**Kick-off: palletizing robot for the dealer programme**

Our dealers fit out packing halls where cartons are still stacked by hand. They want a floor-mounted six-axis palletizing robot arm, delivered with a gripper that takes a whole row of cartons at once. It needs six axes because many cells also tip the row on its side.

- Payload: 165 kg at the tool flange, gripper included.
- Rows: 700 to 760 mm long, up to 45 kg. The cartons may be open on top, and they arrive on a plain belt. A row must stay held in an emergency stop, and when air or power fails.
- Reach: it sets rows down 2.2 m from its main axis, gripper looking down, both on an empty pallet and on a stack 1.2 m high. Stations may stand in any direction, with no dead sector.
- Pace: at least 110°/s on the three main axes; rows placed within ±0.5 mm each time.
- Mass: at most 1,400 kg complete, for the dealers' lift trucks.
- Service: a dealer's fitter changes any one motor on site without taking the arm apart.
- Duty: two shifts a day in dusty halls; IP54.

It must fit:
- the dealers' floor plate: M20 bolts at x, y = (230, ±170), (180, ±225), (−170, ±250) and (−225, ±210) mm from the main axis, and 16 mm dowels at (210, ±200);
- tools made for ISO 9409-1-125-6-M10;
- our control cabinet: 400 V, three servo channels of 20 A and three of 8 A;
- air at 6 bar.

We plan 1,500 a year. Factory cost, without the cabinet, should stay under 30,000 dollars, or the dealers have no margin.

We are a machine builder with our own foundry and machine shop. We can't grind gear teeth, and the tooling budget has no metal moulds for pieces over 10 kg.

# The design

## What the row and the stack ask for

With the gripper looking down, the wrist centre stands 0.55 m above the row's underside: 215 mm to the flange and 335 mm to the jaw tips. Over a 1.2 m stack it is 1.75 m high. With the shoulder 312 mm forward and 670 mm up, a 2.2 m reach needs √(1.89² + 1.08²) = 2.18 m from shoulder to wrist. I take a lower arm of 1,075 mm and a forearm of 1,280 mm, set 225 mm above the elbow. Together they span 2.37 m.

The hardest case for the shoulder is the arm stretched out with 165 kg. The payload alone gives 165 × 9.81 × 2.56 m = 4.1 kN m; with the arm's own weight I estimate 9.2 kN m.

## Choices that shape the arm

| Question | Taken | Why the others lose |
|---|---|---|
| Carrying the shoulder's load | Spring balancer | A counterweight at 0.5 m would need 5,100 / (9.81 × 0.5) = 1,040 kg, which breaks the mass limit. With no balance, 9.2 kN m is 1.9 times the reducer's rating. |
| Place of the wrist motors | Behind the elbow | Moved 1.25 m out to the wrist, three motor kits of 6.8 kg add 20.4 × 9.81 × 1.25 = 0.25 kN m at J2, which has none to spare. |
| Holding the row | Clamping its ends | Suction fails on open cartons; forks can't get under a row on a plain belt. |
| End stop of J1 | Swinging stop | A fixed 40 mm lug and a 40 mm dog at 300 mm radius leave 15° dead. |

## The balancer

Four nested springs give about 99 N/mm. They pull with 7 kN when the arm is upright and, after 190 mm, with 7 + 0.099 × 190 = 26 kN. The line of pull then passes 198 mm from J2: 5.1 kN m. The shell rocks on two pins in the turret, so the rod always points at its eye behind the arm's foot.

## Six drives from two sizes of motor

Cycloidal reducers have little play and bring their own main bearings, which carry the links. To hold the cost, J1 to J3 share one size of motor, J2 and J3 one size of reducer, J4 to J6 a smaller motor, and J4 and J5 a smaller reducer.

| Axis | Total ratio | Motor torque at the joint, kN m | Reducer rated / peak, kN m | Need |
|---|---|---|---|---|
| J1 | 41 × 108/24 = 184.5 | 30 × 184.5 = 5.5 | 3.1 / 7.75 | acceleration only |
| J2 | 201 | 6.0 | 4.9 / 12.25 | 9.2 − 5.1 = 4.1 stretched; about 5.0 halfway forward (estimate) |
| J3 | 201 | 6.0 | 4.9 / 12.25 | 2.5 from the payload, about 4 in all (estimate) |
| J4 | 126 × 73/59 = 156 | 1.7 | 1.0 / 2.5 | 0.4 with a row on its side |
| J5 | 126 × 68/64 = 134 | 1.5 | 1.0 / 2.5 | 0.4, likewise |
| J6 | 91 × 63/69 = 83 | 0.9 | 0.5 / 1.25 | 0.02 from a row that lies up to 39 mm off centre |

The 0.4 kN m is 9.81 × (50 × 0.365 + 45 × 0.492). Before the wrist's own weight, J5 holds 165 kg up to 1,000 / (165 × 9.81) = 0.62 m from its axis.

At J1, 165 kg at 2.87 m is 1,360 kg m², or about 3,000 with the arm (estimate). The peak torque then gives 2.6 rad/s².

## Three shafts through the forearm

The wrist motors turn three concentric shafts through spur gears. The pairs are stepped so that each motor comes out backward with its pinion. J4's pinion (tip radius 45.75) passes J5's wheel (52.5) on 99 mm centres, with 0.75 mm to spare. The largest pinion, 106.5 mm, leaves through the motor's 110 mm pilot.

The forearm is a tube of 156 mm with a 10 mm wall. Where the plain tube begins, the payload bends it with 165 × 9.81 × 1.12 = 1.8 kN m, or 12 MPa. Aluminium keeps weight off J2. Its fatigue strength at the flanges and threaded pads, with the wrist's weight and hard stops added, has to be worked out.

## Crash stops

J1's stop tips between two ribs on the base, so the turret passes 180° either way. Dogs on the lower arm meet steel cups at J2 and J3. A cup has 352 mm² of section, folds at about 115 kN and takes 4 kJ in 35 mm. It is then replaced.

## The gripper

One jaw always closes to its cylinder's end, where an 80 mm cylinder holds it with 2,720 N. The other pushes the row against it with 0.6 × π/4 × (63² − 20²) = 1,680 N. At a friction of 0.5, two pads hold 1,680 N. A 45 kg row in a 12 m/s² stop needs 45 × (9.81 + 12) = 980 N. Latching valves and a check valve keep the grip if air or current fails. Two guide bars on each jaw keep side load off the piston rod.

## Pieces, and what their processes ask

| Pieces | Material | Process | Shape that follows |
|---|---|---|---|
| Base, turret, lower arm, elbow housing, balancer shell, cover and piston, wrist body, tilt housing, side plate | Ductile iron | Sand-cast, milled | Draft, 3 mm of stock on cut faces, cored rooms in the hollow ones |
| Forearm | Aluminium A356 | Sand-cast, turned | Round tube, flanged ends |
| Motor shields | Aluminium A356 | Gravity die-cast | Under the 10 kg limit for metal moulds: even a solid 174 × 174 × 100 mm would weigh 8.2 kg |
| Motor caps | PA6-GF30 | Injection-moulded | 2.5 mm wall |
| Spur gears | 16MnCr5 | Turned, hobbed, hardened; flanks ground outside | Hubs smaller than the tooth roots, clear of hob and grinding wheel |
| Shafts | C45, 42CrMo4, hardened shaft steel | Turned, ground | Tube or bar stock |
| Pivot and stop pins | 42CrMo4 | Turned | Heads with sunk screws |
| Brackets, jaws, gripper plates | Mild steel | Laser-cut, some bent | Flat blanks |
| Gripper beams | Mild steel | Sawn; frame welded, then drilled | Square tube |
| Balancer springs | Spring steel | Coiled, ground, shot-peened | Flat ends |

At 1,500 a year the patterns pay, and iron castings replace long welding and straightening. Reducers, motor kits, brakes, bearings, bevel gears, cylinders, valves and the rotary feed-through are bought.

## Cables and hoses

The harness rises through a 90 mm guard tube in J1. Its 530 mm on the axis twist by 180 / 0.53 = 340° a metre; the screened cables bear 378. It then loops round J2 into a channel in the lower arm. A conduit serves the wrist in a free bow, and a rotary feed-through takes air and fieldbus across J6.

## Building and servicing it

Base, J1 reducer, turret, J2 drive and lower arm come first, then the balancer, with jack screws holding its piston until the rod pin is in. The elbow follows. The forearm is built on a bench with its shafts and J4 reducer, and bolted on before the wrist. Gripper and harness come last. Each motor holds its joint's brake, so a joint that carries weight must be held before its motor comes off. For this the robot must come with locking bars that hold such a joint both ways at whatever angle it stopped, as a balancer with more preload can lift an arm without load; the bars' size and fixings have to be worked out.

## Check against the brief

- **165 kg:** missed narrowly. Halfway forward J2 bears about 5.0 kN m against 4.9 rated, though far under its peak. The balancer needs longer springs with more preload, to keep J2 within its rating at every angle, leaning back too; their size and stress, and the load on rod and pins, have to be worked out.
- **Rows:** length met, 682 to 782 mm between the pads. The grip needs a friction of 980 / (2 × 1,680) = 0.29 at the pads, and less between the cartons. That isn't shown yet: friction, the cartons' strength under 1,680 N, the emergency stop and how long the grip lasts without air are to be tested. Friction, not payload, limits a row: 1,680 / 21.8 = 77 kg at most.
- **Reach:** met, 2.43 m over the stack and 2.63 m on an empty pallet, for 2.2 m asked.
- **No dead sector:** met, ±180°.
- **Pace:** met, 110°/s: at most 110 / 6 × 201 = 3,685 rpm, where the motors make 335 V of the 400 V. **±0.5 mm:** to be tested.
- **Mass:** met, 1,170 + 50 = 1,220 kg of 1,400, before the new springs and locking bars.
- **Motor change:** missed. Each motor comes off without taking the arm apart, but a joint that carries weight can't be held safely meanwhile until the locking bars are worked out.
- **Two shifts, IP54:** to be tested. Grease ports, lip seals and O-rings serve them. The life of reducers, bearings, springs and forearm must be calculated first.
- **Floor plate, air:** met, with eight 22 mm holes for M20 and two of 16 mm at the given places, and jaw forces reckoned at 6 bar. **Cabinet:** met for its 400 V and six channels, as the motors are rated at 20 and 8 A. It must also supply 24 V and 5 V, peaks of 55 and 24 A, and six encoder inputs; whether it does is still to be asked of the buyer.
- **Tool flange:** met for screws (six M10 on 125 mm), centring (80 mm) and locating pin. A pin fixed in the flange would shut out tools that bring their own, so the flange has an open hole, 10 mm wide and 10 mm deep. The gripper's pin stands 8 mm out of the feed-through's rotor.
- **Cost:** not costed; this must be done against the 30,000 dollars before release. Shared motors and reducers, iron castings and laser-cut plates serve it.
- **Weak spots:** the gripper limits J5 to about 110°, which the controller must enforce (2.2 m over the stack takes 88°), and the wrist's conduit bends tightly when J4 and J5 are both at their ends. Its bow needs a new length or path.

To the buyer: the model that follows still has the old springs and the old bow of the wrist's conduit, and it has no locking bars. All three changes must be in it before we release the robot for production.

design.py (build123d, millimetres) builds the pieces and their assembly, and ends with product, the parts list, where each made piece names the folder of its shop programs. Its other words: bodies: what moves as one, the first standing still; joins: how the copies of a body hold; joints: a tree, each at 0 in the pose drawn; stops: copies that meet at the end of a range; loops: pins that close a linkage; couples: gears, screws, belts and cables; followers: pushed along until they touch; springs: their two ends; order: each copy with the way it comes from, and how far; show: about six seconds of the product at work; stands: false if it is held, hung or bolted down; mounted: what a wall, door or bench holds; pushed: stays until it is moved on; yearly: how many are made in a year; spec: the ratings, loads, sizes and flows of such a product; drives: what moves each axis; tools: tool points with their payload; harnesses: wires and cables with their ends, holds and runs, cut to length; tolerances: datums, sizes and fits that matter, by piece. Part 1 of 6:

FILE: design.py
"""Six-axis palletizing robot for 165 kg, with a clamp gripper for rows of cartons.

Each link has a frame on its own axis: X forward, Y to the robot's left, Z up.
"""

import math
from collections import defaultdict
from dataclasses import dataclass, replace
from itertools import accumulate
from types import SimpleNamespace as Sizes

from build123d import *


# ---------------------------------------------------------------- axes and pose
SHOULDER_X, SHOULDER_Z, ARM_LENGTH = 312, 670, 1075
ELBOW_RISE, FOREARM_LENGTH, FLANGE_X = 225, 1280, 215
POSE = {"J1": 0, "J2": -7, "J3": 1, "J4": 90, "J5": -28, "J6": -90}
# J3 is measured from the lower arm; together with J2 the forearm sweeps over 360 degrees.
# These are the bare arm's ranges; the program keeps J5 within the 110 degrees or so that the gripper allows
RANGE = {"J1": (-180, 180), "J2": (-60, 76), "J3": (-70, 160), "J4": (-360, 360), "J5": (-125, 125), "J6": (-360, 360)}
SPEED = {"J1": 110, "J2": 110, "J3": 110, "J4": 150, "J5": 150, "J6": 220}
PAYLOAD_KG, ARM_KG = 165, 1170
GRIPPER_KG = 50  # an estimate

# ---------------------------------------------------------------- shop sizes
STOCK, DRAFT, CHAMFER, LEAD_IN = 3, 1.5, 0.5, 1
PRESS, SEAT, SLIP = 0.02, 0.01, 0.04  # on the diameter: a shaft's interference, a small bearing's (k5), a pilot's clearance
# The pilots of motors and reducers centre gears and plugged shafts: they are cut to H7, and gauged.
GRIP = 0.03  # the bore of a keyed gear is so much under size, and a rotor's seat so much over
# ISO 4762, class 12.9, and ISO 273: pitch, head, key, clearance hole, counterbore
METRIC = {3: (0.5, 5.5, 2.5, 3.4, 6.5), 4: (0.7, 7, 3, 4.5, 8), 5: (0.8, 8.5, 4, 5.5, 10), 6: (1, 10, 5, 6.6, 11), 8: (1.25, 13, 6, 9, 15),
          10: (1.5, 16, 8, 11, 18), 12: (1.75, 18, 10, 13.5, 20), 16: (2, 24, 14, 17.5, 26)}
# DIN 625, sealed on both sides: bore, outside, width
BEARINGS = {"6003": (17, 35, 10), "6204": (20, 47, 14), "6205": (25, 52, 15), "6007": (35, 62, 14), "6207": (35, 72, 17), "6910": (50, 72, 12), "6011": (55, 90, 18)}
MOTOR_BEARING_PLAY = "C3"  # more than the normal radial clearance, as tight seats and a warm rotor close it
# Between the J5 and J6 shafts: HK 1712 with seals G 17, and AXK 1730 between hardened washers AS 1730
NEEDLE, NEEDLE_SEAL, THRUST_CAGE, THRUST_WASHER = (17, 23, 12), (17, 23, 3), (17, 30, 2), (17, 30, 1)
THRUST_STACK = THRUST_CAGE[2] + 2 * THRUST_WASHER[2]
SHAFT_CLIP = Sizes(thick=1, groove=16.2, width=1.1, wide=2.3, room=3)  # DIN 471, 17 mm; room: the groove and the land beyond it
# DIN 472, by bore: thickness, groove, its width, the land before it, the ring's width
CIRCLIPS = {35: (1.5, 37, 1.6, 3.4, 3.4), 52: (2, 55, 2.15, 4.85, 4.7), 62: (2, 65, 2.15, 3.85, 5.5), 72: (2.5, 75, 2.65, 4.85, 6.4)}
# Wave washers, by their bearing: inside, outside, sheet, height, and the force that they press with; their seats squeeze them by WAVE_SQUEEZE
WAVE_WASHERS, WAVE_SQUEEZE = {"6204": (39.2, 46.6, 0.6, 2.2, 90), "6205": (43.5, 51.6, 0.6, 2.4, 100)}, 0.2
DOWEL = Sizes(d=10, long=20, hole=12)  # ISO 2338; it clocks a flange on its pilot, with half of its length in each piece
# DIN 3760: shaft, outside, width
SEALS = {25: (25, 40, 7), 35: (35, 52, 7), 55: (55, 72, 8), 100: (100, 120, 12)}
# DIN 6885 A: width, height, length, depth in the shaft, depth in the hub
KEY_5, KEY_6, KEY_8, KEY_10 = (5, 5, 12, 3, 2.3), (6, 6, 14, 3.5, 2.8), (8, 7, 20, 4, 3.3), (10, 8, 40, 5, 3.3)
BRAKE_KEY, PINION_KEY = (5, 5, 18, 3, 2.3), (6, 6, 40, 3.5, 2.8)
SET_SCREW = (6, 6)
PLUG_THREAD, PLUG_LENGTH, GREASE_WAY = (10, 1), 8, 8.5  # DIN 906 and DIN 908 plugs and DIN 71412 nipples, M10 x 1
SERVICE_THREAD = (8, 12)  # for the user's brackets, and for stops that narrow a range


def level(z, x=0, y=0, way=1):
    """A work plane that looks up, or down."""
    return Plane((x, y, z), (1, 0, 0), (0, 0, way)).location


def side(y, x=0, z=0, way=1):
    """A work plane that looks left, or right; its own x points up."""
    return Plane((x, y, z), (0, 0, 1), (0, way, 0)).location


def end(x, y=0, z=0, way=1):
    """A work plane that looks forward, or back; its own x points up."""
    return Plane((x, y, z), (0, 0, 1), (way, 0, 0)).location


def up(z):
    return Pos(0, 0, z)


def polar(radius, angle):
    return radius * math.cos(math.radians(angle)), radius * math.sin(math.radians(angle))


def swung(x, y, angle):
    cos, sin = polar(1, angle)
    return x * cos - y * sin, x * sin + y * cos


def on_circle(d, angles):
    return tuple(polar(d / 2, angle) for angle in angles)


def evenly(count, first=0):
    return [first + 360 * k / count for k in range(count)]


def in_threes(count, step, first=60):
    """Three groups of holes, between the three crankshafts of a cycloidal reducer."""
    return [middle + step * (k - (count - 1) / 2) for middle in evenly(3, first) for k in range(count)]


def corners_of(x, y):
    return (x, y), (-x, y), (-x, -y), (x, -y)


FLIP = Rot(180, 0, 0)
CENTRE = ((0, 0),)


@dataclass(frozen=True)
class Screws:
    """Socket screws whose heads bear on the plane `seat`, and which pass through `grip` into the tapped piece."""
    d: int
    length: float
    grip: float
    spots: tuple
    seat: Location

    def on(self, place):
        return replace(self, seat=place * self.seat)


# ---------------------------------------------------------------- cycloidal reducers
# z = 0 is the carrier's face; the case's flange lies between `front` and `back` behind it. taps: size, depth, and each circle with its angles.
HOLLOW = Sizes(name="J1 reducer", sold="hollow cycloidal reducer 320C, 41:1, 3100 N m", ratio=41, rated=3100, kg=80, flange=440, nose=390, pilot=390, length=120,
               front=75, back=100, carrier=360, bore=128, race=20, screw=(12, 45, 416, evenly(16, 11.25)), taps=(16, 26, (324, evenly(24))))
LARGE = Sizes(name="Arm reducer", sold="cycloidal reducer 500N, 201:1, 4900 N m", ratio=201, rated=4900, kg=57, flange=325, nose=280, pilot=280, length=130,
              front=25, back=47, carrier=250, bore=50, race=20, screw=(12, 45, 303, evenly(16, 11.25)), taps=(16, 28, (214, in_threes(7, 15))))
MEDIUM = Sizes(name="Wrist reducer", sold="cycloidal reducer 100N, 126:1, 1000 N m", ratio=126, rated=1000, kg=13, flange=196, nose=166, pilot=166, length=74,
               front=14, back=44, carrier=150, bore=70, race=12, screw=(8, 45, 181, evenly(12, 15)), taps=(10, 18, (126, in_threes(3, 18, 0)), (88, evenly(3))))
SMALL = Sizes(name="Flange reducer", sold="cycloidal reducer 50N, 91:1, 500 N m", ratio=91, rated=500, kg=6.5, flange=170, nose=140, pilot=124, length=57,
              front=30, back=48, carrier=114, bore=30, race=8, screw=(8, 30, 155, [angle for angle in evenly(18) if angle % 180 not in (0, 80, 100)]), taps=(8, 15, (98, in_threes(5, 20, 30))))
REDUCER_LAND, CORE_CLEARANCE = 30, 4.5  # of an arm reducer's pilot; behind it the cored wall stands clear, by more than a core strays
MOTOR_GAP = 37  # from the back of an arm reducer to its motor's flange
GREASE_OUTLET = Pos(-101, 0) * Rot(180, 0, 0)  # of an arm reducer, beside its motor
SEAMS, SEAM = {MEDIUM.name: (21, 37)}, 1  # round a case, behind the carrier's face
STUB = 20  # how far a wrist reducer's input shaft stands out


def case_screws(unit):
    d, length, circle, angles = unit.screw
    return Screws(d, length, unit.back - unit.front, on_circle(circle, angles), up(-unit.front))


def carrier_spots(unit):
    return tuple(spot for circle in unit.taps[2:] for spot in on_circle(*circle))


def carrier_screws(unit, length, grip):
    return Screws(unit.taps[0], length, grip, carrier_spots(unit), up(grip))


# ---------------------------------------------------------------- servo motors
# z = 0 is the mounting face and the shaft points to +z; the lengths follow each other backward.
# At full speed the arm motors (3700 rpm, 1.5 N m/A) make 335 V of the 400 V, and the wrist motors (3900 rpm at most) 325 V.
BIG = Sizes(name="Arm motor", flange=174, diagonal=174, corners=232, plate=16, pilot=114.3, circle=200, screw=(12, 35), front=42, stack=112, rear=100, cap=38,
            register=158, winding=18, gap=108, tie=(6, 150, 85, 67.5), shaft=32, reach=58, key=KEY_10, key_at=31, core=45, bearings=("6207", "6205"), web=22,
            brake=(122, 35, 108), room=150, socket=(23, 20, -17), signal_at=20, torque=30, peak=80, holds=50, amps=20, wire=4, stator_kg=11, rotor_kg=6.5, brake_kg=2.7)
LITTLE = Sizes(name="Wrist motor", flange=130, diagonal=126, corners=166, plate=12, pilot=110, circle=145, screw=(8, 25), front=36, stack=70, rear=88, cap=36,
               register=112, winding=14, gap=76, tie=(5, 120, 61, 70), shaft=20, reach=60, key=PINION_KEY, key_at=33, core=34, bearings=("6205", "6204"), web=21,
               brake=(74, 25, 62), room=100, socket=(17, 16, -11), signal_at=13, torque=11, peak=32, holds=16, amps=8, wire=1.5, stator_kg=4, rotor_kg=2, brake_kg=0.8)
# The front bearing locates the rotor: its outer ring is tight, between a shoulder and a circlip. The rear one slides in its seat, and a wave washer preloads both.
PILOT_HEIGHT, REGISTER, BRAKE_SHAFT, SOCKET_SETBACK = 4, 3, 17, 16
BRAKE_HUB = (24, 30)  # across its flats and its corners; it is keyed between a shoulder and a circlip, and the disc slides on it to the middle of its gap
SHAFT_SHOULDER, PINION_END = PILOT_HEIGHT + 1, LITTLE.reach + 1  # a wrist pinion is clamped between the two
END_WASHER = (8.4, 23, 4)
END_SCREW = Screws(8, 20, PINION_END + END_WASHER[2] - LITTLE.reach, CENTRE, up(PINION_END + END_WASHER[2]))
FLANGE_RING = Sizes(cord=2, wide=3, deep=1.5)  # the O-ring under a motor's flange, and its groove
SIGNAL_SOCKET = (12, 12)  # M12 socket, on an M12 x 1.5 thread
CAP_WALL, CAP_INSET, CAP_FLANGE = 2.5, 1, 3
MAGNET, MAGNET_SINK = (10, 4), 1.5
BOARD_D, BOARD_T, BOARD_CIRCLE, BOARD_DEPTH = 64, 1.6, 52, 22  # the board's parts face the shaft, BOARD_DEPTH inside the cap
SENSOR_GAP = 2.5  # from the board to the magnet
for m in (BIG, LITTLE):
    m.stator_back = -m.front - m.stack
    m.web_front = m.stator_back - m.winding - REGISTER
    m.web_back = m.web_front - m.web
    m.back = m.stator_back - m.rear
    m.hub = m.brake[1] - 4
    m.brake_key, m.groove = m.web_back - m.hub / 2, m.web_back - m.hub - SHAFT_CLIP.width
    m.bearing_front = -STOCK - SEALS[BEARINGS[m.bearings[0]][0]][2]
    m.boss = m.bearing_front - BEARINGS[m.bearings[0]][2] - sum(CIRCLIPS[BEARINGS[m.bearings[0]][1]][2:4])
    m.tail = m.back - BOARD_DEPTH + SENSOR_GAP + MAGNET[1] - MAGNET_SINK
    m.mount = Screws(*m.screw, m.plate, on_circle(m.circle, evenly(4, 45)), up(-m.plate) * FLIP)
    m.ties = Screws(m.tie[0], m.tie[1], m.tie[1] - 2 * m.tie[0], corners_of(*polar(*m.tie[2:])), up(-m.front + 2 * m.tie[0] - m.tie[1]) * FLIP)
    m.brake_screws = Screws(4, m.brake[1] + 10, m.brake[1], on_circle(m.brake[2], evenly(3, 30)), up(m.web_back - m.brake[1]) * FLIP)
    m.cap_screws = Screws(4, 12, CAP_FLANGE, on_circle(m.diagonal - 14, evenly(4, 45)), up(m.back - CAP_FLANGE) * FLIP)
    m.sockets = [end(m.flange / 2 - STOCK, y, m.back + SOCKET_SETBACK) for y in (m.socket[2], m.signal_at)]
    m.ring = round(m.pilot) + 3 * FLANGE_RING.wide
    m.lead_hole, m.sensor_hole = on_circle(m.room - 14, evenly(2, -55))
BOARD_HOLES = on_circle(BOARD_CIRCLE, evenly(3, 60))

# ---------------------------------------------------------------- gears: module, teeth, width
CENTRE_GEAR, J1_PINION = (2.5, 108, 24), (2.5, 24, 26)
WHEEL = (2, 52, 15)  # the pair in the tilt housing
# In the elbow the wheels grow toward the forearm, so that each pinion passes clear of the wheels behind its own.
WRIST_CENTRES = 99
WHEELS = {axis: (1.5, teeth, 15) for axis, teeth in (("J4", 73), ("J5", 68), ("J6", 63))}
PINIONS = {axis: (module, round(2 * WRIST_CENTRES / module) - teeth, width) for axis, (module, teeth, width) in WHEELS.items()}
# J5's drive is splined from its tube to its reducer; a neck behind the teeth lets the hob run out. play: on each flank of a hub
SPLINE = Sizes(module=1, teeth=30, d=32, minor=28, neck=(27, 12), play=0.05)
SPLINE_CLIP = Sizes(thick=1.5, groove=30.3, width=1.6, wide=3.6)  # DIN 471, 32 mm
# The bevels run at 9 and 13 m/s: they are ground Zerol gears, sold in matched pairs. The curve of their teeth, 0.4 mm deep, isn't drawn
BIG_BEVEL = Sizes(module=3, teeth=26, face=13, mount=56, bore=SPLINE.minor, hub=54, length=18, splined=12, sink=44)
SMALL_BEVEL = Sizes(module=2.5, teeth=20, face=10, mount=36, bore=17, hub=28, length=17, key=KEY_5)
# The spur gears run at 10 to 18 m/s: after hardening, their flanks are ground to ISO 1328 grade 5. That is done outside, and their routes here end before it
BACKLASH, PRESSURE_ANGLE = 0.08, 20  # the backlash of a pair, in modules
J1_CENTRES = CENTRE_GEAR[0] * (CENTRE_GEAR[1] + J1_PINION[1]) / 2
J1_PINION_HUB, WHEEL_HUB, J5_WHEEL_HUB, J4_WHEEL_HUB = (52, 24), (21, 3), (40, 8), (76, 28)  # diameter, length
PINION_HUB = 36

# ---------------------------------------------------------------- base
BASE_R, BASE_NECK, BASE_WALL, BASE_FLOOR, FOOT_HEIGHT, FOOT_R = 266, 236, 20, (142, 160), 40, 30
BASE_SOLE = 3  # only the feet touch the floor
ANCHORS = ((230, 170), (180, 225), (-170, 250), (-225, 210))  # and their mirror images, for M20
ANCHOR_HOLE, ANCHOR_SPOT, DOWEL_AT, DOWEL_HOLE = 22, 40, (210, 200), 16
BOX_BACK, BOX_HALF, BOX_HEIGHT, WINDOW = -388, 170, 174, (270, 116)
J1_FACE = 300
J1_REDUCER = level(J1_FACE)
BASE_TOP = J1_FACE - HOLLOW.back
GUARD = Sizes(d=100, bore=90, flange=150, thick=8, seat=158, top=384)
GUARD_SCREWS = Screws(6, 20, GUARD.thick, on_circle(128, evenly(4, 45)), up(GUARD.thick))
GEAR_LIFT = 22  # from the J1 carrier's face to the centre gear
GEAR_SCREWS = Screws(8, 25, 15, on_circle(148, evenly(8)), up(15))
PANEL = Sizes(wide=320, high=150, thick=4, power=(0, -15), signal=(0, -75), battery=(0, 80), air=(28, -120), fuse=(40, 20))  # spots: up, across
PANEL_AT = end(BOX_BACK, z=BOX_HEIGHT / 2, way=-1)
PANEL_SCREWS = Screws(6, 16, PANEL.thick, (*corners_of(67, 148), (67, 20), (-67, 20)), up(PANEL.thick))
# Bulkhead housings. The 24B has six slots: three 40 A modules of four poles for J1 to J3, two 16 A of eight for J4 to J6, and one 10 A of twelve for the brakes.
POWER_INLET = Sizes(name="Power inlet", at=PANEL.power, cut=(112, 36), flange=(140, 44), high=28, screws=Screws(4, 8, 4, corners_of(65, 16), up(4)))  # size 24B
SIGNAL_INLET = Sizes(name="Inlet", at=PANEL.signal, cut=(86, 36), flange=(113, 44), high=28, screws=replace(POWER_INLET.screws, spots=corners_of(51.5, 16)))  # size 16B
INLETS = (POWER_INLET, SIGNAL_INLET)
BATTERY = Sizes(cut=76, flange=96, thick=4, lid=4, deep=72, cell=(34, 61), screws=Screws(4, 12, 8, corners_of(43, 43), up(8)))  # four IEC R20 cells
FUSE = Sizes(thread=12, head=(16, 12), threaded=12, deep=34)  # panel holder for a 5 x 20 fuse
UNION = Sizes(thread=14, across=19, high=6, long=22)  # bulkhead union for 8 mm air hose
DUCT_ROOF, CLIP_BOSS, CLIP_PITCH = BOX_HEIGHT - BASE_WALL - STOCK, Sizes(plan=(-250, -190, -36, 14, 10), high=20), 28
BASE_CLIPS = [level(DUCT_ROOF - CLIP_BOSS.high, -234 + k * CLIP_PITCH, way=-1) for k in range(2)]
# Earth screws, on bare spots: two in the casting, and one in the panel, whose outer end takes an earth strap to the cabinet
EARTH_SCREWS = Screws(6, 10, 0, ((0, 45), (0, 95)), level(DUCT_ROOF, -315, way=-1))
PANEL_EARTH = Screws(6, 16, 0, CENTRE, Pos(-35, -115) * FLIP)
# J1's stop is a tumbler between two ribs on the base. The turret's dog swings it from one rib to the other, so that J1 passes 180 degrees either way.
# In a crash its flank and its boss lie on the ribs, and its slot keeps the blow off the pin. Its tongue bends at 90 kN, takes 5 kJ, and is changed; a rib then bears 175 kN.
TUMBLER = Sizes(thick=20, play=0.5, slot=3, flank=110, hollow=100, tip=(238, 9, 6), swing=15)  # flank: its length; tip: centre and radius of a corner
EAR = Sizes(face=-295, half=113, way=126, rib=24, top=195, pivot=90, pocket=(28, 80, -260, -190, 12))  # way: between the ribs; it is cored out on each side of the pin
STOP_PIN = Sizes(d=40, sunk=30, head=(56, 8), screw=Screws(12, 45, 25, CENTRE, up(-5)))
STOP_PIN_AT = side(EAR.face, z=EAR.pivot, way=-1)
# J1's grease goes in on the turret, passes down through the reducer, and leaves by the floor of the sump.
BASE_DRAIN = side(BASE_NECK + 0.5, z=BASE_FLOOR[1] + 6)

# ---------------------------------------------------------------- turret; outlines are discs (x, z, r), or (x, y, r) in plan
J2_FACE = 130
J2_REDUCER = side(J2_FACE, SHOULDER_X, SHOULDER_Z)
CHEEK_FACE, CHEEK_BACK, CHEEK_R = J2_FACE - LARGE.back, J2_FACE - LARGE.length - MOTOR_GAP, 188
J2_MOTOR = side(CHEEK_BACK, SHOULDER_X, SHOULDER_Z) * Rot(0, 0, 180)
TURRET_PARTING, TABLE_UNDER, TABLE_TOP, J1_MOTOR_FACE = 45, 338, 382, 374
J1_MOTOR = level(J1_MOTOR_FACE, 0, -J1_CENTRES, way=-1)
TABLE_PLAN = [(0, -J1_CENTRES, 122), (272, -15, 35), (272, 65, 35), (138, 372, 20), (-168, 372, 20), (-10, 0, 192)]
HUB_R, GEAR_ROOM_R, GEAR_ROOM_TOP, PINION_POCKET = 188, 143, 352, (74, 62)
TRUNNION_X, TRUNNION_Z, BALANCER_Y = -266, 660, 210
FAR_EAR, NEAR_EAR = (22, 60), (360, 398)
CHEEK = [(192, 362, 20), (282, 362, 20), (SHOULDER_X, SHOULDER_Z, CHEEK_R), (125, 470, -45)]
CHEEK_POCKET = [(202, 398, 10), (280, 398, 10), (380, 496, 8), (SHOULDER_X, SHOULDER_Z, -168), (198, 530, 8)]  # it leaves a flange behind and in front
FAR_WALL = [(-168, 364, 20), (200, 364, 20), (240, 700, 60), (140, 775, 70), (10, 860, -60), (-258, 722, 55), (TRUNNION_X, TRUNNION_Z, 60), (-262, 500, -55)]
CABLE_ARCH = [(-55, 340, 20), (140, 340, 20), (100, 510, 50), (-25, 510, 50)]
J1_DOG = (-20, 20, 258, 342, 6)  # under the table, in plan
SLING_HOLE = (92, 785, 27)
NEAR_WALL = [(-171, 362, 18), (140, 362, 18), (196, 470, 18), (172, 528, 18), (TRUNNION_X, TRUNNION_Z, 58), (-262, 500, -55)]
TURRET_SCREWS = replace(carrier_screws(HOLLOW, 80, 57), spots=on_circle(HOLLOW.taps[2][0], (75, 90, 105, 120, 135, 195, 210, 225, 240, 300, 315, 330)))
TURRET_GREASE = [level(J1_MOTOR_FACE + 2, x, y) for x, y in ((-105, -45), (-60, 105))]  # inlet and vent
WALL_THREADS = ((165, 490), (120, 490), (165, 445), (120, 445), (-110, 400), (-150, 400))  # x, z on the near wall
TURRET_BRIDGES = [level(TABLE_TOP - 4, 75, 200) * Rot(0, 0, 90), side(NEAR_EAR[0], 160, 460, way=-1) * Rot(0, 0, 90), level(TABLE_TOP - 4, 185, -95)]
# These clips stand high over J1: 530 mm of the harness lie on the axis, and twist by 340 degrees a metre at most
TURRET_CLIPS = [side(FAR_EAR[0], z=710 + k * CLIP_PITCH, way=-1) for k in range(2)]

# ---------------------------------------------------------------- the stops of J2 and J3
# A dog on the lower arm meets a steel cup on a cast lug. The cup folds at about 115 kN, takes 4 kJ in 35 mm, and is changed after a crash.
STOP = Sizes(d=32, wall=4, long=55, radius=190, lift=22, overrun=2, screw=Screws(10, 30, 10, CENTRE, up(10)))  # lift: from the reducer's seat; overrun: degrees past a limit
DOG = Sizes(angle=15, wide=56, reach=(170, 214), gap=6, rib=24)  # angle: from the arm's line toward its front; gap: to the reducer's seat
LUG = Sizes(high=38, inner=168, outer=228, root=160, deep=80, back=160)
DOG_ANGLES = {"J2": DOG.angle, "J3": 180 - DOG.angle}
RANGE_CIRCLE = 346  # of the threads round the reducers


def lugs_of(axis, reducer):
    """Places on the reducer's seat whose x points to the dog as it meets a stop, and the way along y in which that stop lies."""
    return [(reducer * up(-LARGE.back) * Rot(0, 0, DOG_ANGLES[axis] + limit + way * STOP.overrun), way) for limit, way in zip(RANGE[axis], (-1, 1))]


def stops_on(lugs):
    return [seat * side(way * (DOG.wide / 2 + STOP.long), STOP.radius, STOP.lift, -way) for seat, way in lugs]


J2_LUGS = lugs_of("J2", J2_REDUCER)

# ---------------------------------------------------------------- lower arm
J3_FACE = 212
BOSS_R, ARM_PARTING, ARM_OUT, ARM_WALL, PILOT_DEPTH = 163, 228, 300, 15, 5
ARM_FOOT = Sizes(at=side(J2_FACE), rim=286 - J2_FACE, floor=44, dome=74, screws=carrier_screws(LARGE, 70, 44))
ARM_HEAD = Sizes(at=side(J3_FACE, z=ARM_LENGTH), rim=316 - J3_FACE, floor=44, dome=74, screws=ARM_FOOT.screws)
DISH_R, DISH_FLOOR_R, DOME_R = 146, 127, 88
# z, rear, front, inner face, rear and front end of the flat outer face
ARM_ROWS = [(0, -138, 140, 134, -40, 70), (108, -114, 180, 132, -18, 128), (215, -82, 200, 136, 4, 152), (323, -66, 205, 146, 12, 156), (430, -60, 205, 158, 14, 156),
            (538, -58, 203, 171, 14, 156), (645, -58, 200, 184, 14, 156), (753, -62, 197, 197, 12, 156), (860, -80, 193, 207, 0, 152), (968, -116, 176, 210, -30, 125),
            (1075, -138, 138, 212, -50, 70)]
SHOULDER_DROP, ARM_RIBS = 36, (100, 330, 550, 770, 975)
# z, middle, floor
CHANNEL_ROWS = [(60, 70, 238), (200, 85, 242), (340, 85, 243), (480, 85, 243), (620, 85, 243), (760, 85, 245), (860, 92, 268), (950, 112, 304)]
CHANNEL_HALF, CHANNEL_X = 38, 85
PIN_RADIUS, CLEVIS_R, CLEVIS = 200, 52, ((140, 175), (245, 280))
LID_AT, LID = side(ARM_OUT, CHANNEL_X, 428), (236, 128, 2)
LID_SCREWS = Screws(6, 12, LID[2], corners_of(104, 55), up(LID[2]))
STRAPS_AT, STRAP = [side(ARM_OUT, CHANNEL_X, z) for z in (205, 730)], (38, 128, 3)
STRAP_SCREWS = Screws(6, 12, STRAP[2], ((0, 55), (0, -55)), up(STRAP[2]))
TIE_SLOT, TIE_SLOTS_APART = (14, 6, 2), 56
DOGS = [boss.at * Rot(0, 0, angle) for boss, angle in zip((ARM_FOOT, ARM_HEAD), DOG_ANGLES.values())]
CORE_WINDOW, CORE_WINDOWS = 64, [side(ARM_PARTING, 70, z, way=-1) for z in (272, 440, 660, 806)]  # one in the inner wall of each bay
SERVICE_BOSS, SERVICE_BOSSES = 28, tuple((z, x) for z in (270, 370, 690, 790) for x in (-12, 176))
BOSS_PLUG = 58

# ---------------------------------------------------------------- balancer: z runs from the trunnions toward the rod
SHELL = Sizes(r=136, rim=143, bore=119, back=-174, floor=-150, front=286, boss=146, boss_d=92, bead=(-122, 18, 2.5))  # bead: middle, width, height
LIFTING_BOSS = Sizes(at=end(-SHELL.r - 6, z=170, way=-1), d=50, thread=(10, 15))
SHELL_VENTS = on_circle(190, evenly(8, 22.5))
JACK_SCREW = 8  # two of the vents take jack screws, which hold the piston while the rod's pin goes in or out
COVER_T, SEAT_STEP = 20, 8
COVER_SCREWS = Screws(10, 30, 9, on_circle(262, evenly(12, 15)), up(SHELL.front + 9))
PISTON_D, PISTON_BACK, PISTON_T = 232, -146, 20
ROD = Sizes(d=60, bore=32, back=-115, front=316, thread=(36, 3), tapped=84)
ROD_SCREWS = Screws(6, 35, 22, on_circle(48, evenly(8)), up(ROD.back - 22) * FLIP)
GUIDE_D, GUIDE_BACK, GUIDE_FRONT, GUIDE_BUSH = 30, -156, 130, (30, 34, 20)
GUIDE_SCREW = Screws(12, 35, 15, CENTRE, up(GUIDE_BACK - 15) * FLIP)
ROD_BUSH, TRUNNION_BUSH = (60, 70, 40, 80, 5), (50, 55, 20)  # bore, outside, length, and a flange
ROD_END = Sizes(bore=35, ball=47, wide=25, head=82, thick=21, shank=140, threaded=82)  # ISO 12240-4, GAR 35
# Four nested springs: 99 N/mm and 7 kN as they stand, 26 kN and 5.1 kN m with J2 fully forward
SPRING_WIRE = "54SiCr6, hardened and tempered to 1600 MPa"  # the springs are shot-peened, and their ends ground flat
OUTER_SPRING = Sizes(wire=22, d=232, coils=5.5, preload=70, seat=PISTON_BACK + PISTON_T, top=SHELL.front - PILOT_DEPTH)
MIDDLE_SPRING = Sizes(wire=17, d=180, coils=7, preload=75, seat=OUTER_SPRING.seat + SEAT_STEP, top=OUTER_SPRING.top - SEAT_STEP)
INNER_SPRING = Sizes(wire=13, d=138, coils=9, preload=80, seat=MIDDLE_SPRING.seat + SEAT_STEP, top=MIDDLE_SPRING.top - SEAT_STEP)
CORE_SPRING = Sizes(wire=10, d=104, coils=11.5, preload=50, seat=INNER_SPRING.seat + SEAT_STEP, top=INNER_SPRING.top - SEAT_STEP)
SPRINGS = {"Core spring": CORE_SPRING, "Inner spring": INNER_SPRING, "Middle spring": MIDDLE_SPRING, "Outer spring": OUTER_SPRING}
SEATS_HIGH = len(SPRINGS) * SEAT_STEP
PIN_HEAD_T, PIN_SINK = 10, 4
TRUNNION_PIN = Sizes(d=TRUNNION_BUSH[0], head=92, length=57.5, screws=Screws(6, 16, 4, on_circle(72, evenly(3)), up(4)))
ROD_PIN = Sizes(d=ROD_END.bore, head=80, length=136, screws=Screws(6, 16, 4, on_circle(60, evenly(3)), up(4)))
TRUNNIONS = [side(BALANCER_Y + way * (NEAR_EAR[1] - PIN_SINK - BALANCER_Y), TRUNNION_X, TRUNNION_Z, way) for way in (1, -1)]
ROD_PIN_AT = side(CLEVIS[1][1] - PIN_SINK, -PIN_RADIUS)

# ---------------------------------------------------------------- elbow housing and forearm
J3_REDUCER = side(J3_FACE)
DRUM_FACE, DRUM_BACK, DRUM_R, DRUM_WAIST = J3_FACE - LARGE.back, J3_FACE - LARGE.length - MOTOR_GAP, 182, 162
J3_MOTOR = side(DRUM_BACK) * Rot(0, 0, -90)
GEARBOX = Sizes(back=130, front=222, half=143, wall=14, room=(146, 206), nose=265, nose_d=234, mouth=150)
# A solid yoke, as wide as the drum, takes the corner of the gearbox by its back, side and floor; blends: into the drum and into the gearbox
YOKE = Sizes(outline=[(45, -25, 100), (165, 70, 30), (165, 145, 30), (20, 40, 100)], y=(46, 158), edge=14, blends=(8, 16))
COLLAR_RIB = Sizes(outline=[(200, 322, 10), (250, 327, 8), (197, 352, 14)], thick=14, at=(28, -28))
ELBOW_BOSS, ELBOW_BOSSES = Sizes(d=22, high=5), ((290, 152), (290, 186))  # z, x on the gearbox's left side
J4_LINE = end(0, z=ELBOW_RISE)
# The J4, J5 and J6 motors: where each stands round the forearm's line, which way its sockets look, and where its gears begin.
WRIST_MOTORS = {"J4": (-45, 180, 185), "J5": (45, 90, 168), "J6": (135, 90, 149)}
WRIST_MOTORS_AT = {axis: J4_LINE * Pos(*polar(WRIST_CENTRES, angle), GEARBOX.back) * Rot(0, 0, turn) for axis, (angle, turn, _) in WRIST_MOTORS.items()}
J3_LUGS = lugs_of("J3", J3_REDUCER)
ELBOW_GREASE = [level(ELBOW_RISE + GEARBOX.half - 4, 175, y) for y in (55, -55)]  # inlet and vent
ELBOW_DRAIN = level(ELBOW_RISE - GEARBOX.half, 175, -70, way=-1)
STANDOFF_AT, OUTLET_AT = side(GEARBOX.half, 168, 233) * Rot(0, 0, 90), side(-GEARBOX.half, 165, 220, way=-1) * Rot(0, 0, 180)
J4_FACE = 1060
FOREARM = Sizes(r=78, wall=10, flange=22, bell=100, bell_from=936, lip=(104, 22), collars=(378, 862), collar=4, pads=(430, 600, 770), pad=(54, 88))
FOREARM_FRONT = J4_FACE - MEDIUM.back
FOREARM_ENDS = (GEARBOX.nose - 8 - STOCK - 2, FOREARM_FRONT + STOCK + 1)  # as cast
FOREARM_SCREWS = Screws(10, 40, FOREARM.flange, on_circle(212, evenly(12, 15)), up(GEARBOX.nose + FOREARM.flange))
FOREARM_DOWEL = Pos(math.hypot(*FOREARM_SCREWS.spots[0]), 0, GEARBOX.nose)
PILOT_POSITION, DOWEL_POSITION = 0.025, 0.02  # their zones in forearm and elbow, close enough for the pilot's clearance
DRAIN_AT = Rot(0, 0, -105) * end(FOREARM.r, z=440)
SEAL_CARRIER = Sizes(d=150, thick=12, front=966)  # it shuts the J4 reducer's grease room off from the tube
J4_OUTLET = end(FOREARM.bell - 3, z=SEAL_CARRIER.front + 11)
HOLDERS_AT = [end(FOREARM.pad[1], z=z) for z in FOREARM.pads]
# The thick conduit lies loose in two slit rings. The third is drawn shut on a cuff, in which it ends; a thin one goes on from there to the wrist.
HOLDER = Sizes(bore=52, ring=78, wide=20, foot=(50, 24), high=69, lugs=(12, 20, 49), slit=2, screws=Screws(6, 16, 6, ((18, 0), (-18, 0)), up(6)))  # lugs: wide, across, high over the middle
RING_SCREW = Screws(5, 20, (HOLDER.lugs[1] + HOLDER.slit) / 2, CENTRE, side(HOLDER.lugs[1] / 2, z=HOLDER.high + HOLDER.lugs[2] - 6))
THICK_CONDUIT, THIN_CONDUIT = Sizes(size=29, d=38), Sizes(size=17, d=22)
CUFF = Sizes(steps=[(HOLDER.bore, HOLDER.wide + 12), (58, 32), (42, 8), (30, 10)], socket=50)
# The three concentric shafts, along the forearm; the tubes' keys are sized for the motors' 32 N m
# The two bearings in the wrist's neck alone locate them. Their bearings at the elbow, and J4's end in its reducer, slide and have FLOAT for the stack and for the warm forearm.
FLOAT, J4_SOCKET = 1.5, 30
SHIM = (17, 24, 1)  # DIN 988, behind the J6 shaft's circlip: it is picked in steps of 0.1, so that the thrust bearings keep 0.1 of play at most
J4_SHAFT = Sizes(d=55, stock=56, bore=42, ends=(84, 64), back=206, front=J4_FACE - MEDIUM.length + J4_SOCKET - FLOAT)
# The J5 shaft is one tube, from its wheel to the wrist. There a splined muff, pressed on two pilots, joins it to the short shaft that carries the bevel gear.
MUFF = Sizes(d=39, length=80, back=1020, pilot=(33, 12), gap=2)
MUFF_REACH = (MUFF.length - MUFF.gap) / 2
J5_SHAFT = Sizes(d=35, stock=37, bore=22, seat=37, back=WRIST_MOTORS["J5"][2], front=MUFF.back + MUFF_REACH)
J5_END = Sizes(d=38, stock=40, back=J5_SHAFT.front + MUFF.gap, front=FOREARM_LENGTH - SMALL_BEVEL.mount - THRUST_STACK)
J6_SHAFT = Sizes(d=17, back=136, front=FOREARM_LENGTH - SMALL_BEVEL.mount + SMALL_BEVEL.length + SHIM[2] + SHAFT_CLIP.room)
# Three needle bearings carry the J6 shaft, which then whirls only at twice its top speed: one deep in each end of the tube, and one under the bevel gear.
NEEDLE_WAY, NEEDLE_SEAT = (23.5, 70), (NEEDLE[1] - 2 * PRESS, NEEDLE[2] + 2 * NEEDLE_SEAL[2])
DEEP_NEEDLES = [level(z + way * (NEEDLE_WAY[1] + NEEDLE_SEAT[1]), way=-way) for z, way in ((J5_SHAFT.back, 1), (J5_SHAFT.front, -1))]  # the floors of their seats
FRONT_NEEDLE = J5_END.front - NEEDLE[2]

# ---------------------------------------------------------------- wrist: origin at its centre, Y along J5
J4_REDUCER = end(J4_FACE - FOREARM_LENGTH)
WRIST_PILOT = 4
ADAPTER = Sizes(d=176, thick=20, spigot=68, bore=42, screws=carrier_screws(MEDIUM, 25, 9))
# Each grease room has an inlet on one side of its gears and an outlet on the other
J4_INLET, J5_OUTLET, J6_INLET = Rot(0, 0, 60) * end(ADAPTER.d / 2, z=ADAPTER.thick / 2), level(62), level(66, 130)
NECK_FLANGE = 16
NECK_SCREWS = Screws(8, 30, NECK_FLANGE, on_circle(156, evenly(12, 15)), up(ADAPTER.thick + NECK_FLANGE))
NECK_DOWEL = Pos(-math.hypot(*NECK_SCREWS.spots[0]), 0, ADAPTER.thick)
# along the neck from the wrist centre: x, half height, half width, corner radius
NECK_ROWS = [(-190, 64, 64, 58), (-168, 53, 59, 44), (-146, 45, 55, 32), (-124, 43, 52, 28), (-102, 44, 51, 30), (-80, 48, 50, 36), (-58, 50, 50, 42), (-36, 50, 50, 42), (-14, 48, 48, 40)]
NECK_BEARING, BEVEL_ROOM, BARREL_R = -111, 43.5, 64
PADS_AT, PAD = [level(way * 41, -132, way=way) for way in (1, -1)], (40, 36, 4)
J5_FACE, J6_FACE = 132, 200
J5_REDUCER, J6_REDUCER = side(J5_FACE) * Rot(0, 0, 90), end(J6_FACE)
CARTRIDGE = Sizes(body=56, flange=82, seat=64, thick=10, inner=35, outer=101, lip=2)  # seat, inner, outer: from the wrist centre
TRUNNION_SEAL = SEALS[55]  # it shuts the spur gears' room outside the trunnion's bearing, whose outer ring slides in its seat
CARTRIDGE_SCREWS = Screws(5, 12, 4.5, on_circle(69, evenly(4, 45)), up(CARTRIDGE.seat + 4.5))
IDLER_X = WHEEL[0] * WHEEL[1]
CHEEK_Y, GEAR_FLOOR, TILT_R, SPUR_ROOM = (77, 122), 102, 70, 57  # on the side of the gears
# Each of the two wheels slides onto its key, and an end screw draws its hub against the bearing's inner ring: no force passes through the balls
SMALL_WHEEL, WHEEL_WASHER = Sizes(hub=(21, 5), sink=(24, 6), holes=(10, on_circle(64, (90, 270)))), (6.6, 22, 2)  # holes: for a puller
WHEEL_BACK = CARTRIDGE.outer - CARTRIDGE.lip + SMALL_WHEEL.hub[1] + WHEEL[2]
WHEEL_SCREW = Screws(6, 16, WHEEL_WASHER[2] + CHAMFER, CENTRE, up(WHEEL_BACK - SMALL_WHEEL.sink[1] + WHEEL_WASHER[2]))
TILT_FRONT = J6_FACE - SMALL.back
TILT_BLOCK = [(114, -52, 10), (142, -79, 10), (142, 79, 10), (114, 52, 10)]
SIDE_PLATE = Sizes(r=93, thick=23, screws=carrier_screws(MEDIUM, 25, 9))
PLATE_SCREWS = Screws(10, 30, 12, ((122, -54), (131, -21), (133, 0), (131, 21), (122, 54)), up(12 - WRIST_PILOT))
PLATE_DOWELS = Sizes(d=12, long=32, sunk=15, spots=((117, -35), (117, 35)))  # they carry J5's torque: 36 kN each at its peak
PLATE_JACKS = ((136, -42), (136, 42))
COVER_AT, GEAR_COVER_T = side(-CHEEK_Y[1], way=-1) * Rot(0, 0, -90), 6
GASKET_T, GASKET_SQUEEZED, COVER_PORTS = 1, 0.8, ((IDLER_X / 2, -45), (IDLER_X / 2, 45))
COVER_FACE = CHEEK_Y[1] + GASKET_SQUEEZED + GEAR_COVER_T
GEAR_COVER_SCREWS = Screws(5, 16, GEAR_COVER_T, tuple((x + dx, dy) for x, angles in ((0, (90, 150, 210, 270)), (IDLER_X, (270, 330, 30, 90))) for dx, dy in on_circle(127, angles)), up(GEAR_COVER_T))
# ISO 9409-1-125-6-M10; the pin's hole lies between two groups of the carrier's screws, and stays open for tools with a pin of their own
TOOL_FACE = Sizes(d=160, recess=(80, 6), circle=125, pin=(10, 90), pin_deep=10, screws=carrier_screws(SMALL, 20, 6))
# The recess centres the feed-through's rotor, and a diamond pin in the rotor only clocks it: its two lands lie across the radius, so that it gives toward the axis
DIAMOND_PIN = Sizes(shank=TOOL_FACE.pin[0], sunk=10, head=9.97, high=8, land=2, waist=8)  # it is pressed down to the floor of its hole, and the flange shuts it in
DIAMOND_PIN_AT = Rot(0, 0, TOOL_FACE.pin[1]) * Pos(TOOL_FACE.circle / 2, 0) * FLIP
J6_OUTLET = level(FLANGE_X - J6_FACE - TOOL_FACE.recess[1])

# ---------------------------------------------------------------- mastering
# Each joint has a reamed hole on either side of its reducer. At the joint's zero the two lie in one plane, and a gauge with two pins goes in.
GAUGE_HOLE = (6, 11)
GAUGE_HOLES = {
    "Base": [end(BASE_NECK + 1, z=180)],
    "Turret": [end(HUB_R + 1, z=318), J2_REDUCER * side(CHEEK_R + 1, z=-LARGE.back - 25)],
    "Lower arm": [ARM_FOOT.at * side(BOSS_R - 1, z=18), ARM_HEAD.at * side(-BOSS_R - 1, z=18, way=-1)],
    "Elbow housing": [J3_REDUCER * side(-DRUM_R - 1, z=-LARGE.back - 25, way=-1)],
    "Forearm": [end(FOREARM.lip[0] + 1, z=FOREARM_FRONT - FOREARM.lip[1] / 2)],
    "Wrist adapter": [end(ADAPTER.d / 2 + 1, z=ADAPTER.thick / 2)],
    "Wrist body": [level(MEDIUM.flange / 2 + 1, y=J5_FACE - MEDIUM.back - 12)],
    "Side plate": [side(-SIDE_PLATE.r - 1, z=5, way=-1)],
    "Tilt housing": [level(-90, 144, way=-1)],
    "Tool flange": [end(-TOOL_FACE.d / 2 - 1, z=5, way=-1)],
}

# ---------------------------------------------------------------- gripper: origin on the flange, Z along it, Y along the beams
# A rotary feed-through takes air and fieldbus across J6, so that nothing winds up as it turns. Its rotor fits the ISO 9409-1-125 flange
FEED = Sizes(rotor=150, high=50, bore=30, spigot=50, ring=186, span=(2, 22), rib=(154, 6), lug=(-15, 50), outlets=37)
FEED_MIDDLE = sum(FEED.span) / 2
PORT, ELBOW_FITTING = (14, 12), (16, 24)  # the sockets and push-in fittings of the bought units: across, long
ROTOR_BUS, ROTOR_AIR = (Rot(0, 0, angle) * end(FEED.rotor / 2 + PORT[1], z=FEED.outlets) for angle in (90, 245))
STATOR_BUS, STATOR_AIR = end(FEED.lug[1] + PORT[1], 116, FEED_MIDDLE), end(FEED.lug[1], 97, FEED_MIDDLE)
# A thin arm on two of the gear cover's screws keeps the stator from turning and gives by the tenths that their seats differ
TORQUE_ARM = Sizes(thick=3, corner=9)
LUG_SCREWS = Screws(6, 12, TORQUE_ARM.thick, ((0, 35), (0, 0)), side(COVER_FACE + TORQUE_ARM.thick, z=FEED_MIDDLE))
TORQUE_ARM_SCREWS = Screws(5, 20, TORQUE_ARM.thick, GEAR_COVER_SCREWS.spots[5:7], up(TORQUE_ARM.thick))
TOOL_SCREWS = Screws(10, 40, 25, on_circle(TOOL_FACE.circle, evenly(6)), up(25))
HUB_PLATE = Sizes(x=112, y=80, thick=15, tab=(54, 134, -168))  # half sizes; the tab carries the bus box
HUB_SCREWS = Screws(10, 40, HUB_PLATE.thick, on_circle(76, evenly(6, 30)), up(FEED.high + HUB_PLATE.thick))
HUB_DOWELS = on_circle(TOOL_FACE.circle, (90, 270))
# The frame is open. Its short beam ends at the datum jaw's plate; at the other end two links tie it to the long one.
BEAM = Sizes(side=60, wall=3, length=1010, short=765, at=80, back=FEED.high + HUB_PLATE.thick, cap=(56, 56, 3))
BEAM_MIDDLE, BEAM_FRONT = BEAM.back + BEAM.side / 2, BEAM.back + BEAM.side
LINK = Sizes(length=190, wide=24, thick=6)
LINKS_AT = [Pos(70, -491, z) * Rot(0, 0, 180 - lean) for z, lean in ((BEAM.back - LINK.thick, 20), (BEAM_FRONT, 44))]
# The frame is welded first. The dowel holes, and the screw holes of the cylinders and bushes, are then cut in one fixture, from the hub plate.
CROSS_PLATE_T = 15
# Two bars on each jaw slide in bushes beside its cylinder, so that the jaws put no side load on the piston rods
GUIDE_BAR = Sizes(d=25, at=76, z=168, length=290)
SLIDERS = ((GUIDE_BAR.at, 0), (-GUIDE_BAR.at, 0))
# ISO 15552, 63 x 100 and 80 x 100; their fittings and switches look toward the flange, away from the cartons
# The datum jaw always closes to its cylinder's end, where 2720 N keep it; the clamp jaw pushes the row against it with 1680 N, which leaves 1040 N against a swing.
CYLINDER = Sizes(stroke=100, z=GUIDE_BAR.z, bar=6, speed=200)
CLAMP = Sizes(name="Cylinder", plate="Cross plate", jaw="Jaw", nut="Rod nut", bore=63, wide=75, body=221, collar=(45, 27), square=56.5, screw=8,
              rod=20, shoulder=37, thread=(16, 32), hexagon=(24, 14.8), barrel_kg=1.63, rod_kg=0.67)
DATUM = Sizes(name="Datum cylinder", plate="Datum plate", jaw="Datum jaw", nut="Datum rod nut", bore=80, wide=94, body=228, collar=(45, 34), square=72, screw=10,
              rod=25, shoulder=46, thread=(20, 40), hexagon=(30, 18), barrel_kg=2.55, rod_kg=1.13)
for c in (CLAMP, DATUM):
    c.ports, c.screws = (-30, 26 - c.body), Screws(c.screw, 30, CROSS_PLATE_T, corners_of(c.square / 2, c.square / 2), up(CROSS_PLATE_T))
    c.push, c.pull = (round(CYLINDER.bar / 10 * math.pi / 4 * (c.bore ** 2 - rod ** 2)) for rod in (0, c.rod))
# One switch tells that the datum jaw is home, the other that the clamp jaw has stopped on a row
SWITCH = Sizes(size=(30, 6, 5), aside=18, at={CLAMP.name: -130, DATUM.name: -152})

JAW = Sizes(thick=10, half=90, root=142, tip=335, closed=347, pad=(170, 110, 6), pad_at=277)
BAR_SCREWS = Screws(12, 35, JAW.thick, SLIDERS, up(JAW.thick))
SHORT_BEAM_END = JAW.closed - DATUM.shoulder + CROSS_PLATE_T
# Closing with 1680 N, a jaw tilts each of its two bushes with 92 N m, and with 127 in an emergency stop: they are of triple length.
SLIDER = Sizes(d=45, length=165, flange=(58, 10), screws=Screws(6, 20, 10, on_circle(60, evenly(4, 45)), up(10)))  # linear bush with a square flange, 25 mm
TIE_MOUNT = Sizes(side=28, thick=2, arch=(20, 6, 9), tunnel=(12, 5))  # self-adhesive
TIE_MOUNTS_AT = {"supply": level(BEAM.back, -BEAM.at - 8, -200, -1) * Rot(0, 0, 90), "hoses": end(BEAM.side / 2 - BEAM.at, -40, BEAM_MIDDLE) * Rot(0, 0, 90),
                 "near switch": end(BEAM.at - BEAM.side / 2, 50, BEAM_MIDDLE, -1) * Rot(0, 0, 90), "switches": level(BEAM.back, BEAM.at, 125, -1)}
# The valves' working ports look through a window in their plate, so that the cylinders' hoses lie between the beams
VALVE_PLATE, VALVE_AT = (130, 204, 6), (-15, -272)
VALVES = Sizes(size=(96, 168, 62), stations=6, screws=Screws(5, 12, 7, corners_of(28, 91), up(7)))  # one valve for each jaw, and four spare
VALVE_PITCH = VALVES.size[1] / VALVES.stations
WORK_PORTS = [level(-PORT[1], way * 13 - VALVE_AT[0], (k + 0.5) * VALVE_PITCH - VALVES.size[1] / 2, -1) for k in range(2) for way in (1, -1)]
VALVE_WINDOW = Sizes(size=(54, 52), y=VALVE_PITCH - VALVES.size[1] / 2)
VALVE_AIR, VALVE_BUS = end(-VALVES.size[0] / 2, 50, 18, -1), end(VALVES.size[0] / 2 + PORT[1], 50, 18)
BUS_BOX = Sizes(size=(70, 96, 25), at=(94, -104), screws=Screws(5, 12, 5, ((22, 55), (-22, 55)), up(5)))
# Its sockets: M12 for the fieldbus, in and out, and M8 for the two switches
BUS_PORTS = [(d, side(way * (BUS_BOX.size[1] / 2 + PORT[1]), x, 14, way)) for d, x, way in ((PORT[0], -6, -1), (PORT[0], 0, 1), (9, 12, -1), (9, 27, -1))]

# ---------------------------------------------------------------- bent brackets and clips for cables
BRIDGE = Sizes(thick=2, wide=20, half=33, span=14, high=16, screws=Screws(6, 10, 2, ((25, 0), (-25, 0)), up(2)))
STANDOFF = Sizes(thick=3, wide=86, foot=(-35, 45), shelf=130, screws=Screws(6, 10, 3, BRIDGE.screws.spots, up(3)))
OUTLET = Sizes(thick=3, wide=80, foot=(-35, 75), shelf=125, post=140, ports=(100, 14), screws=STANDOFF.screws)  # post: the leg that holds the conduit's end
# DIN 3016 P-clips with a rubber lining, a millimetre smaller than their bundles; they stand in pairs, so that neither twist nor a swinging loop works the harness loose
CLIP = Sizes(band=15, wide=17, lining=2.8, foot=2, ear=9)
CLIPS = J1_CLIP, ELBOW_CLIP, OUTLET_CLIP, WRIST_CLIP = [
    Sizes(name=f"Harness clip {d}", d=d, high=d / 2 + CLIP.lining, screws=Screws(6, length, CLIP.foot, ((0, d / 2 + CLIP.ear),), up(CLIP.foot)))
    for d, length in ((25, 10), (50, 12), (THICK_CONDUIT.d, 12), (THIN_CONDUIT.d, 12))]
ELBOW_CLIPS = [end(STANDOFF.foot[1] - STANDOFF.thick, 0, STANDOFF.shelf - 12 - k * CLIP_PITCH, -1) * Rot(0, 0, 180) for k in range(2)]
OUTLET_CLIP_AT = level(OUTLET.shelf - OUTLET.thick, OUTLET.foot[1] - OUTLET.post + 12, way=-1)
# A bracket on two more of the gear cover's screws leads the conduit away from the wrist, slanting forward and down
WRIST_BRACKET = Sizes(thick=3, wide=124, foot=(-9, 16), leg=46, bend=20, clip=(26, -25), lean=-30, screws=replace(TORQUE_ARM_SCREWS, spots=((0, IDLER_X / 2), (0, -IDLER_X / 2))))
WRIST_BRACKET_AT = Pos(IDLER_X / 2, GEAR_COVER_SCREWS.spots[0][1]) * Rot(0, 0, 90)
WRIST_CLIP_AT = (Pos(WRIST_BRACKET.foot[1], 0, WRIST_BRACKET.thick / 2) * Rot(0, -WRIST_BRACKET.bend, 0)
                 * level(WRIST_BRACKET.thick / 2, *WRIST_BRACKET.clip) * Rot(0, 0, WRIST_BRACKET.lean))

# ================================================================ features
# Every machined feature is also noted here, so that a piece's programs follow its model.
CUTS = []
UPWARD = (Align.CENTER, Align.CENTER, Align.MIN)


def note(kind, what, at=Pos(), spots=CENTRE, **sizes):
    CUTS.append(Sizes(kind=kind, what=what, at=at, spots=spots, **sizes))


def outline(corners):
    """A polygon through (x, y) or (x, y, corner radius)."""
    points, runs = [Vector(c[:2]) for c in corners], []
    for before, at, after, corner in zip(points[-1:] + points, points, points[1:] + points[:1], corners):
        back, on = (before - at).normalized(), (after - at).normalized()
        leg = corner[2] / math.tan(math.radians(back.get_angle(on)) / 2) if len(corner) > 2 else 0
        runs.append((at + back * leg, -back, at + on * leg))
    arcs = [Edge.make_tangent_arc(*run) for run in runs if run[0] != run[2]]
    return Face(Wire(arcs + [Edge.make_line(a[2], b[0]) for a, b in zip(runs, runs[1:] + runs[:1])]))


def belt(discs):
    """The outline that a belt takes anticlockwise round discs (x, y, r); a negative r makes a hollow corner."""
    spans, edges = [], []
    for (x0, y0, r0), (x1, y1, r1) in zip(discs, discs[1:] + discs[:1]):
        out = Vector(polar(1, math.degrees(math.atan2(y1 - y0, x1 - x0) - math.acos((r0 - r1) / math.hypot(x1 - x0, y1 - y0)))))
        spans.append((Vector(x0, y0) + out * r0, Vector(x1, y1) + out * r1))
    for (start, stop), (onward, _) in zip(spans, spans[1:] + spans[:1]):
        edges += [Edge.make_line(start, stop), Edge.make_tangent_arc(stop, stop - start, onward)]
    return Face(Wire(edges))


def rounded(x0, x1, y0, y1, r):
    return [(x0 + r, y0 + r, r), (x1 - r, y0 + r, r), (x1 - r, y1 - r, r), (x0 + r, y1 - r, r)]


def spun(corners, at=Pos()):
    """The body that an outline in (radius, z) sweeps round the z axis of `at`."""
    return Solid.revolve(Plane.XZ * outline(corners), 360, Axis.Z).moved(at)


def post(at, d, z0, z1):
    """A plain cylinder on the z axis of `at`."""
    return Solid.make_cylinder(d / 2, z1 - z0).moved(at * up(z0))


def slab(face, parting, below, above, edge=0, draft=DRAFT):
    """A cast wall: the face lies on the parting plane, and the body tapers away from it, with rounded edges."""
    face = parting * face
    with BuildPart() as wall:
        for reach, way in ((above, parting.z_dir), (below, -parting.z_dir)):
            if reach:
                extrude(face if face.normal_at().dot(way) > 0 else -face, reach, taper=draft)
        if edge:
            levels = wall.edges().filter_by(parting).group_by(Axis(parting.origin, parting.z_dir))
            fillet((levels[0] if below else []) + (levels[-1] if above else []), edge)
    return wall.part


def wall(discs, y0, y1, parting, edge=0, draft=DRAFT):
    """A cast wall with an outline in (x, z), from y0 to y1."""
    parting = min(max(parting, y0), y1)
    return slab(belt(discs), Plane.XZ.offset(-parting), y1 - parting, parting - y0, edge, draft)


def turned(outside, inside=(), start=0, edge=CHAMFER):
    """Revolves steps (diameter, length) that follow each other up the z axis, and chamfers every edge."""
    def stairs(steps):
        ends = [start + sum(length for _, length in steps[:k]) for k in range(len(steps) + 1)]
        return [(d / 2, z) for (d, _), *span in zip(steps, ends, ends[1:]) for z in span]

    corners = [Vector(p) for p in stairs(outside) + stairs(inside or [(0, sum(length for _, length in outside))])[::-1]]
    profile = []
    for before, at, after in zip(corners[-1:] + corners, corners, corners[1:] + corners[:1]):
        step = min((at - before).length, (after - at).length)
        size = step if step < 0.6 else min(edge, step / 2.5)
        convex = (at - before).cross(after - at).Z > 0 and at.X > 0
        profile += [at + (other - at).normalized() * size for other in (before, after)] if convex else [at]
    profile = [(p.X, p.Y) for p, following in zip(profile, profile[1:] + profile[:1]) if p != following]
    revolve(Plane.XZ * outline(profile), Axis.Z)
    note("turn", "profile", profile=profile)


def remove(tool, at, spots=CENTRE):
    add([tool.moved(at * Pos(spot)) for spot in spots], mode=Mode.SUBTRACT)


def skim(what, at):
    """Faces off all that stands above the plane."""
    split(bisect_by=Plane(at), keep=Keep.BOTTOM)
    note("skim", what, at)


def recess(what, at, d, depth=0, rise=0, inner=0, fit=False, spots=CENTRE):
    """A round pocket from `rise` above the plane to `depth` under it. A fit has a lead-in; with `inner` a spigot stays."""
    mouth = [(d / 2, -LEAD_IN), (d / 2 + LEAD_IN, 0)] if fit and not inner else [(d / 2, rise)]
    spigot = [(inner / 2 - LEAD_IN, 0), (inner / 2, -LEAD_IN)] if fit and inner else [(inner / 2, rise)]
    remove(spun([(inner / 2, -depth), (d / 2, -depth), *mouth, *spigot]), at, spots)
    note("recess", what, at, spots, d=d, depth=depth, rise=rise, inner=inner, fit=fit)
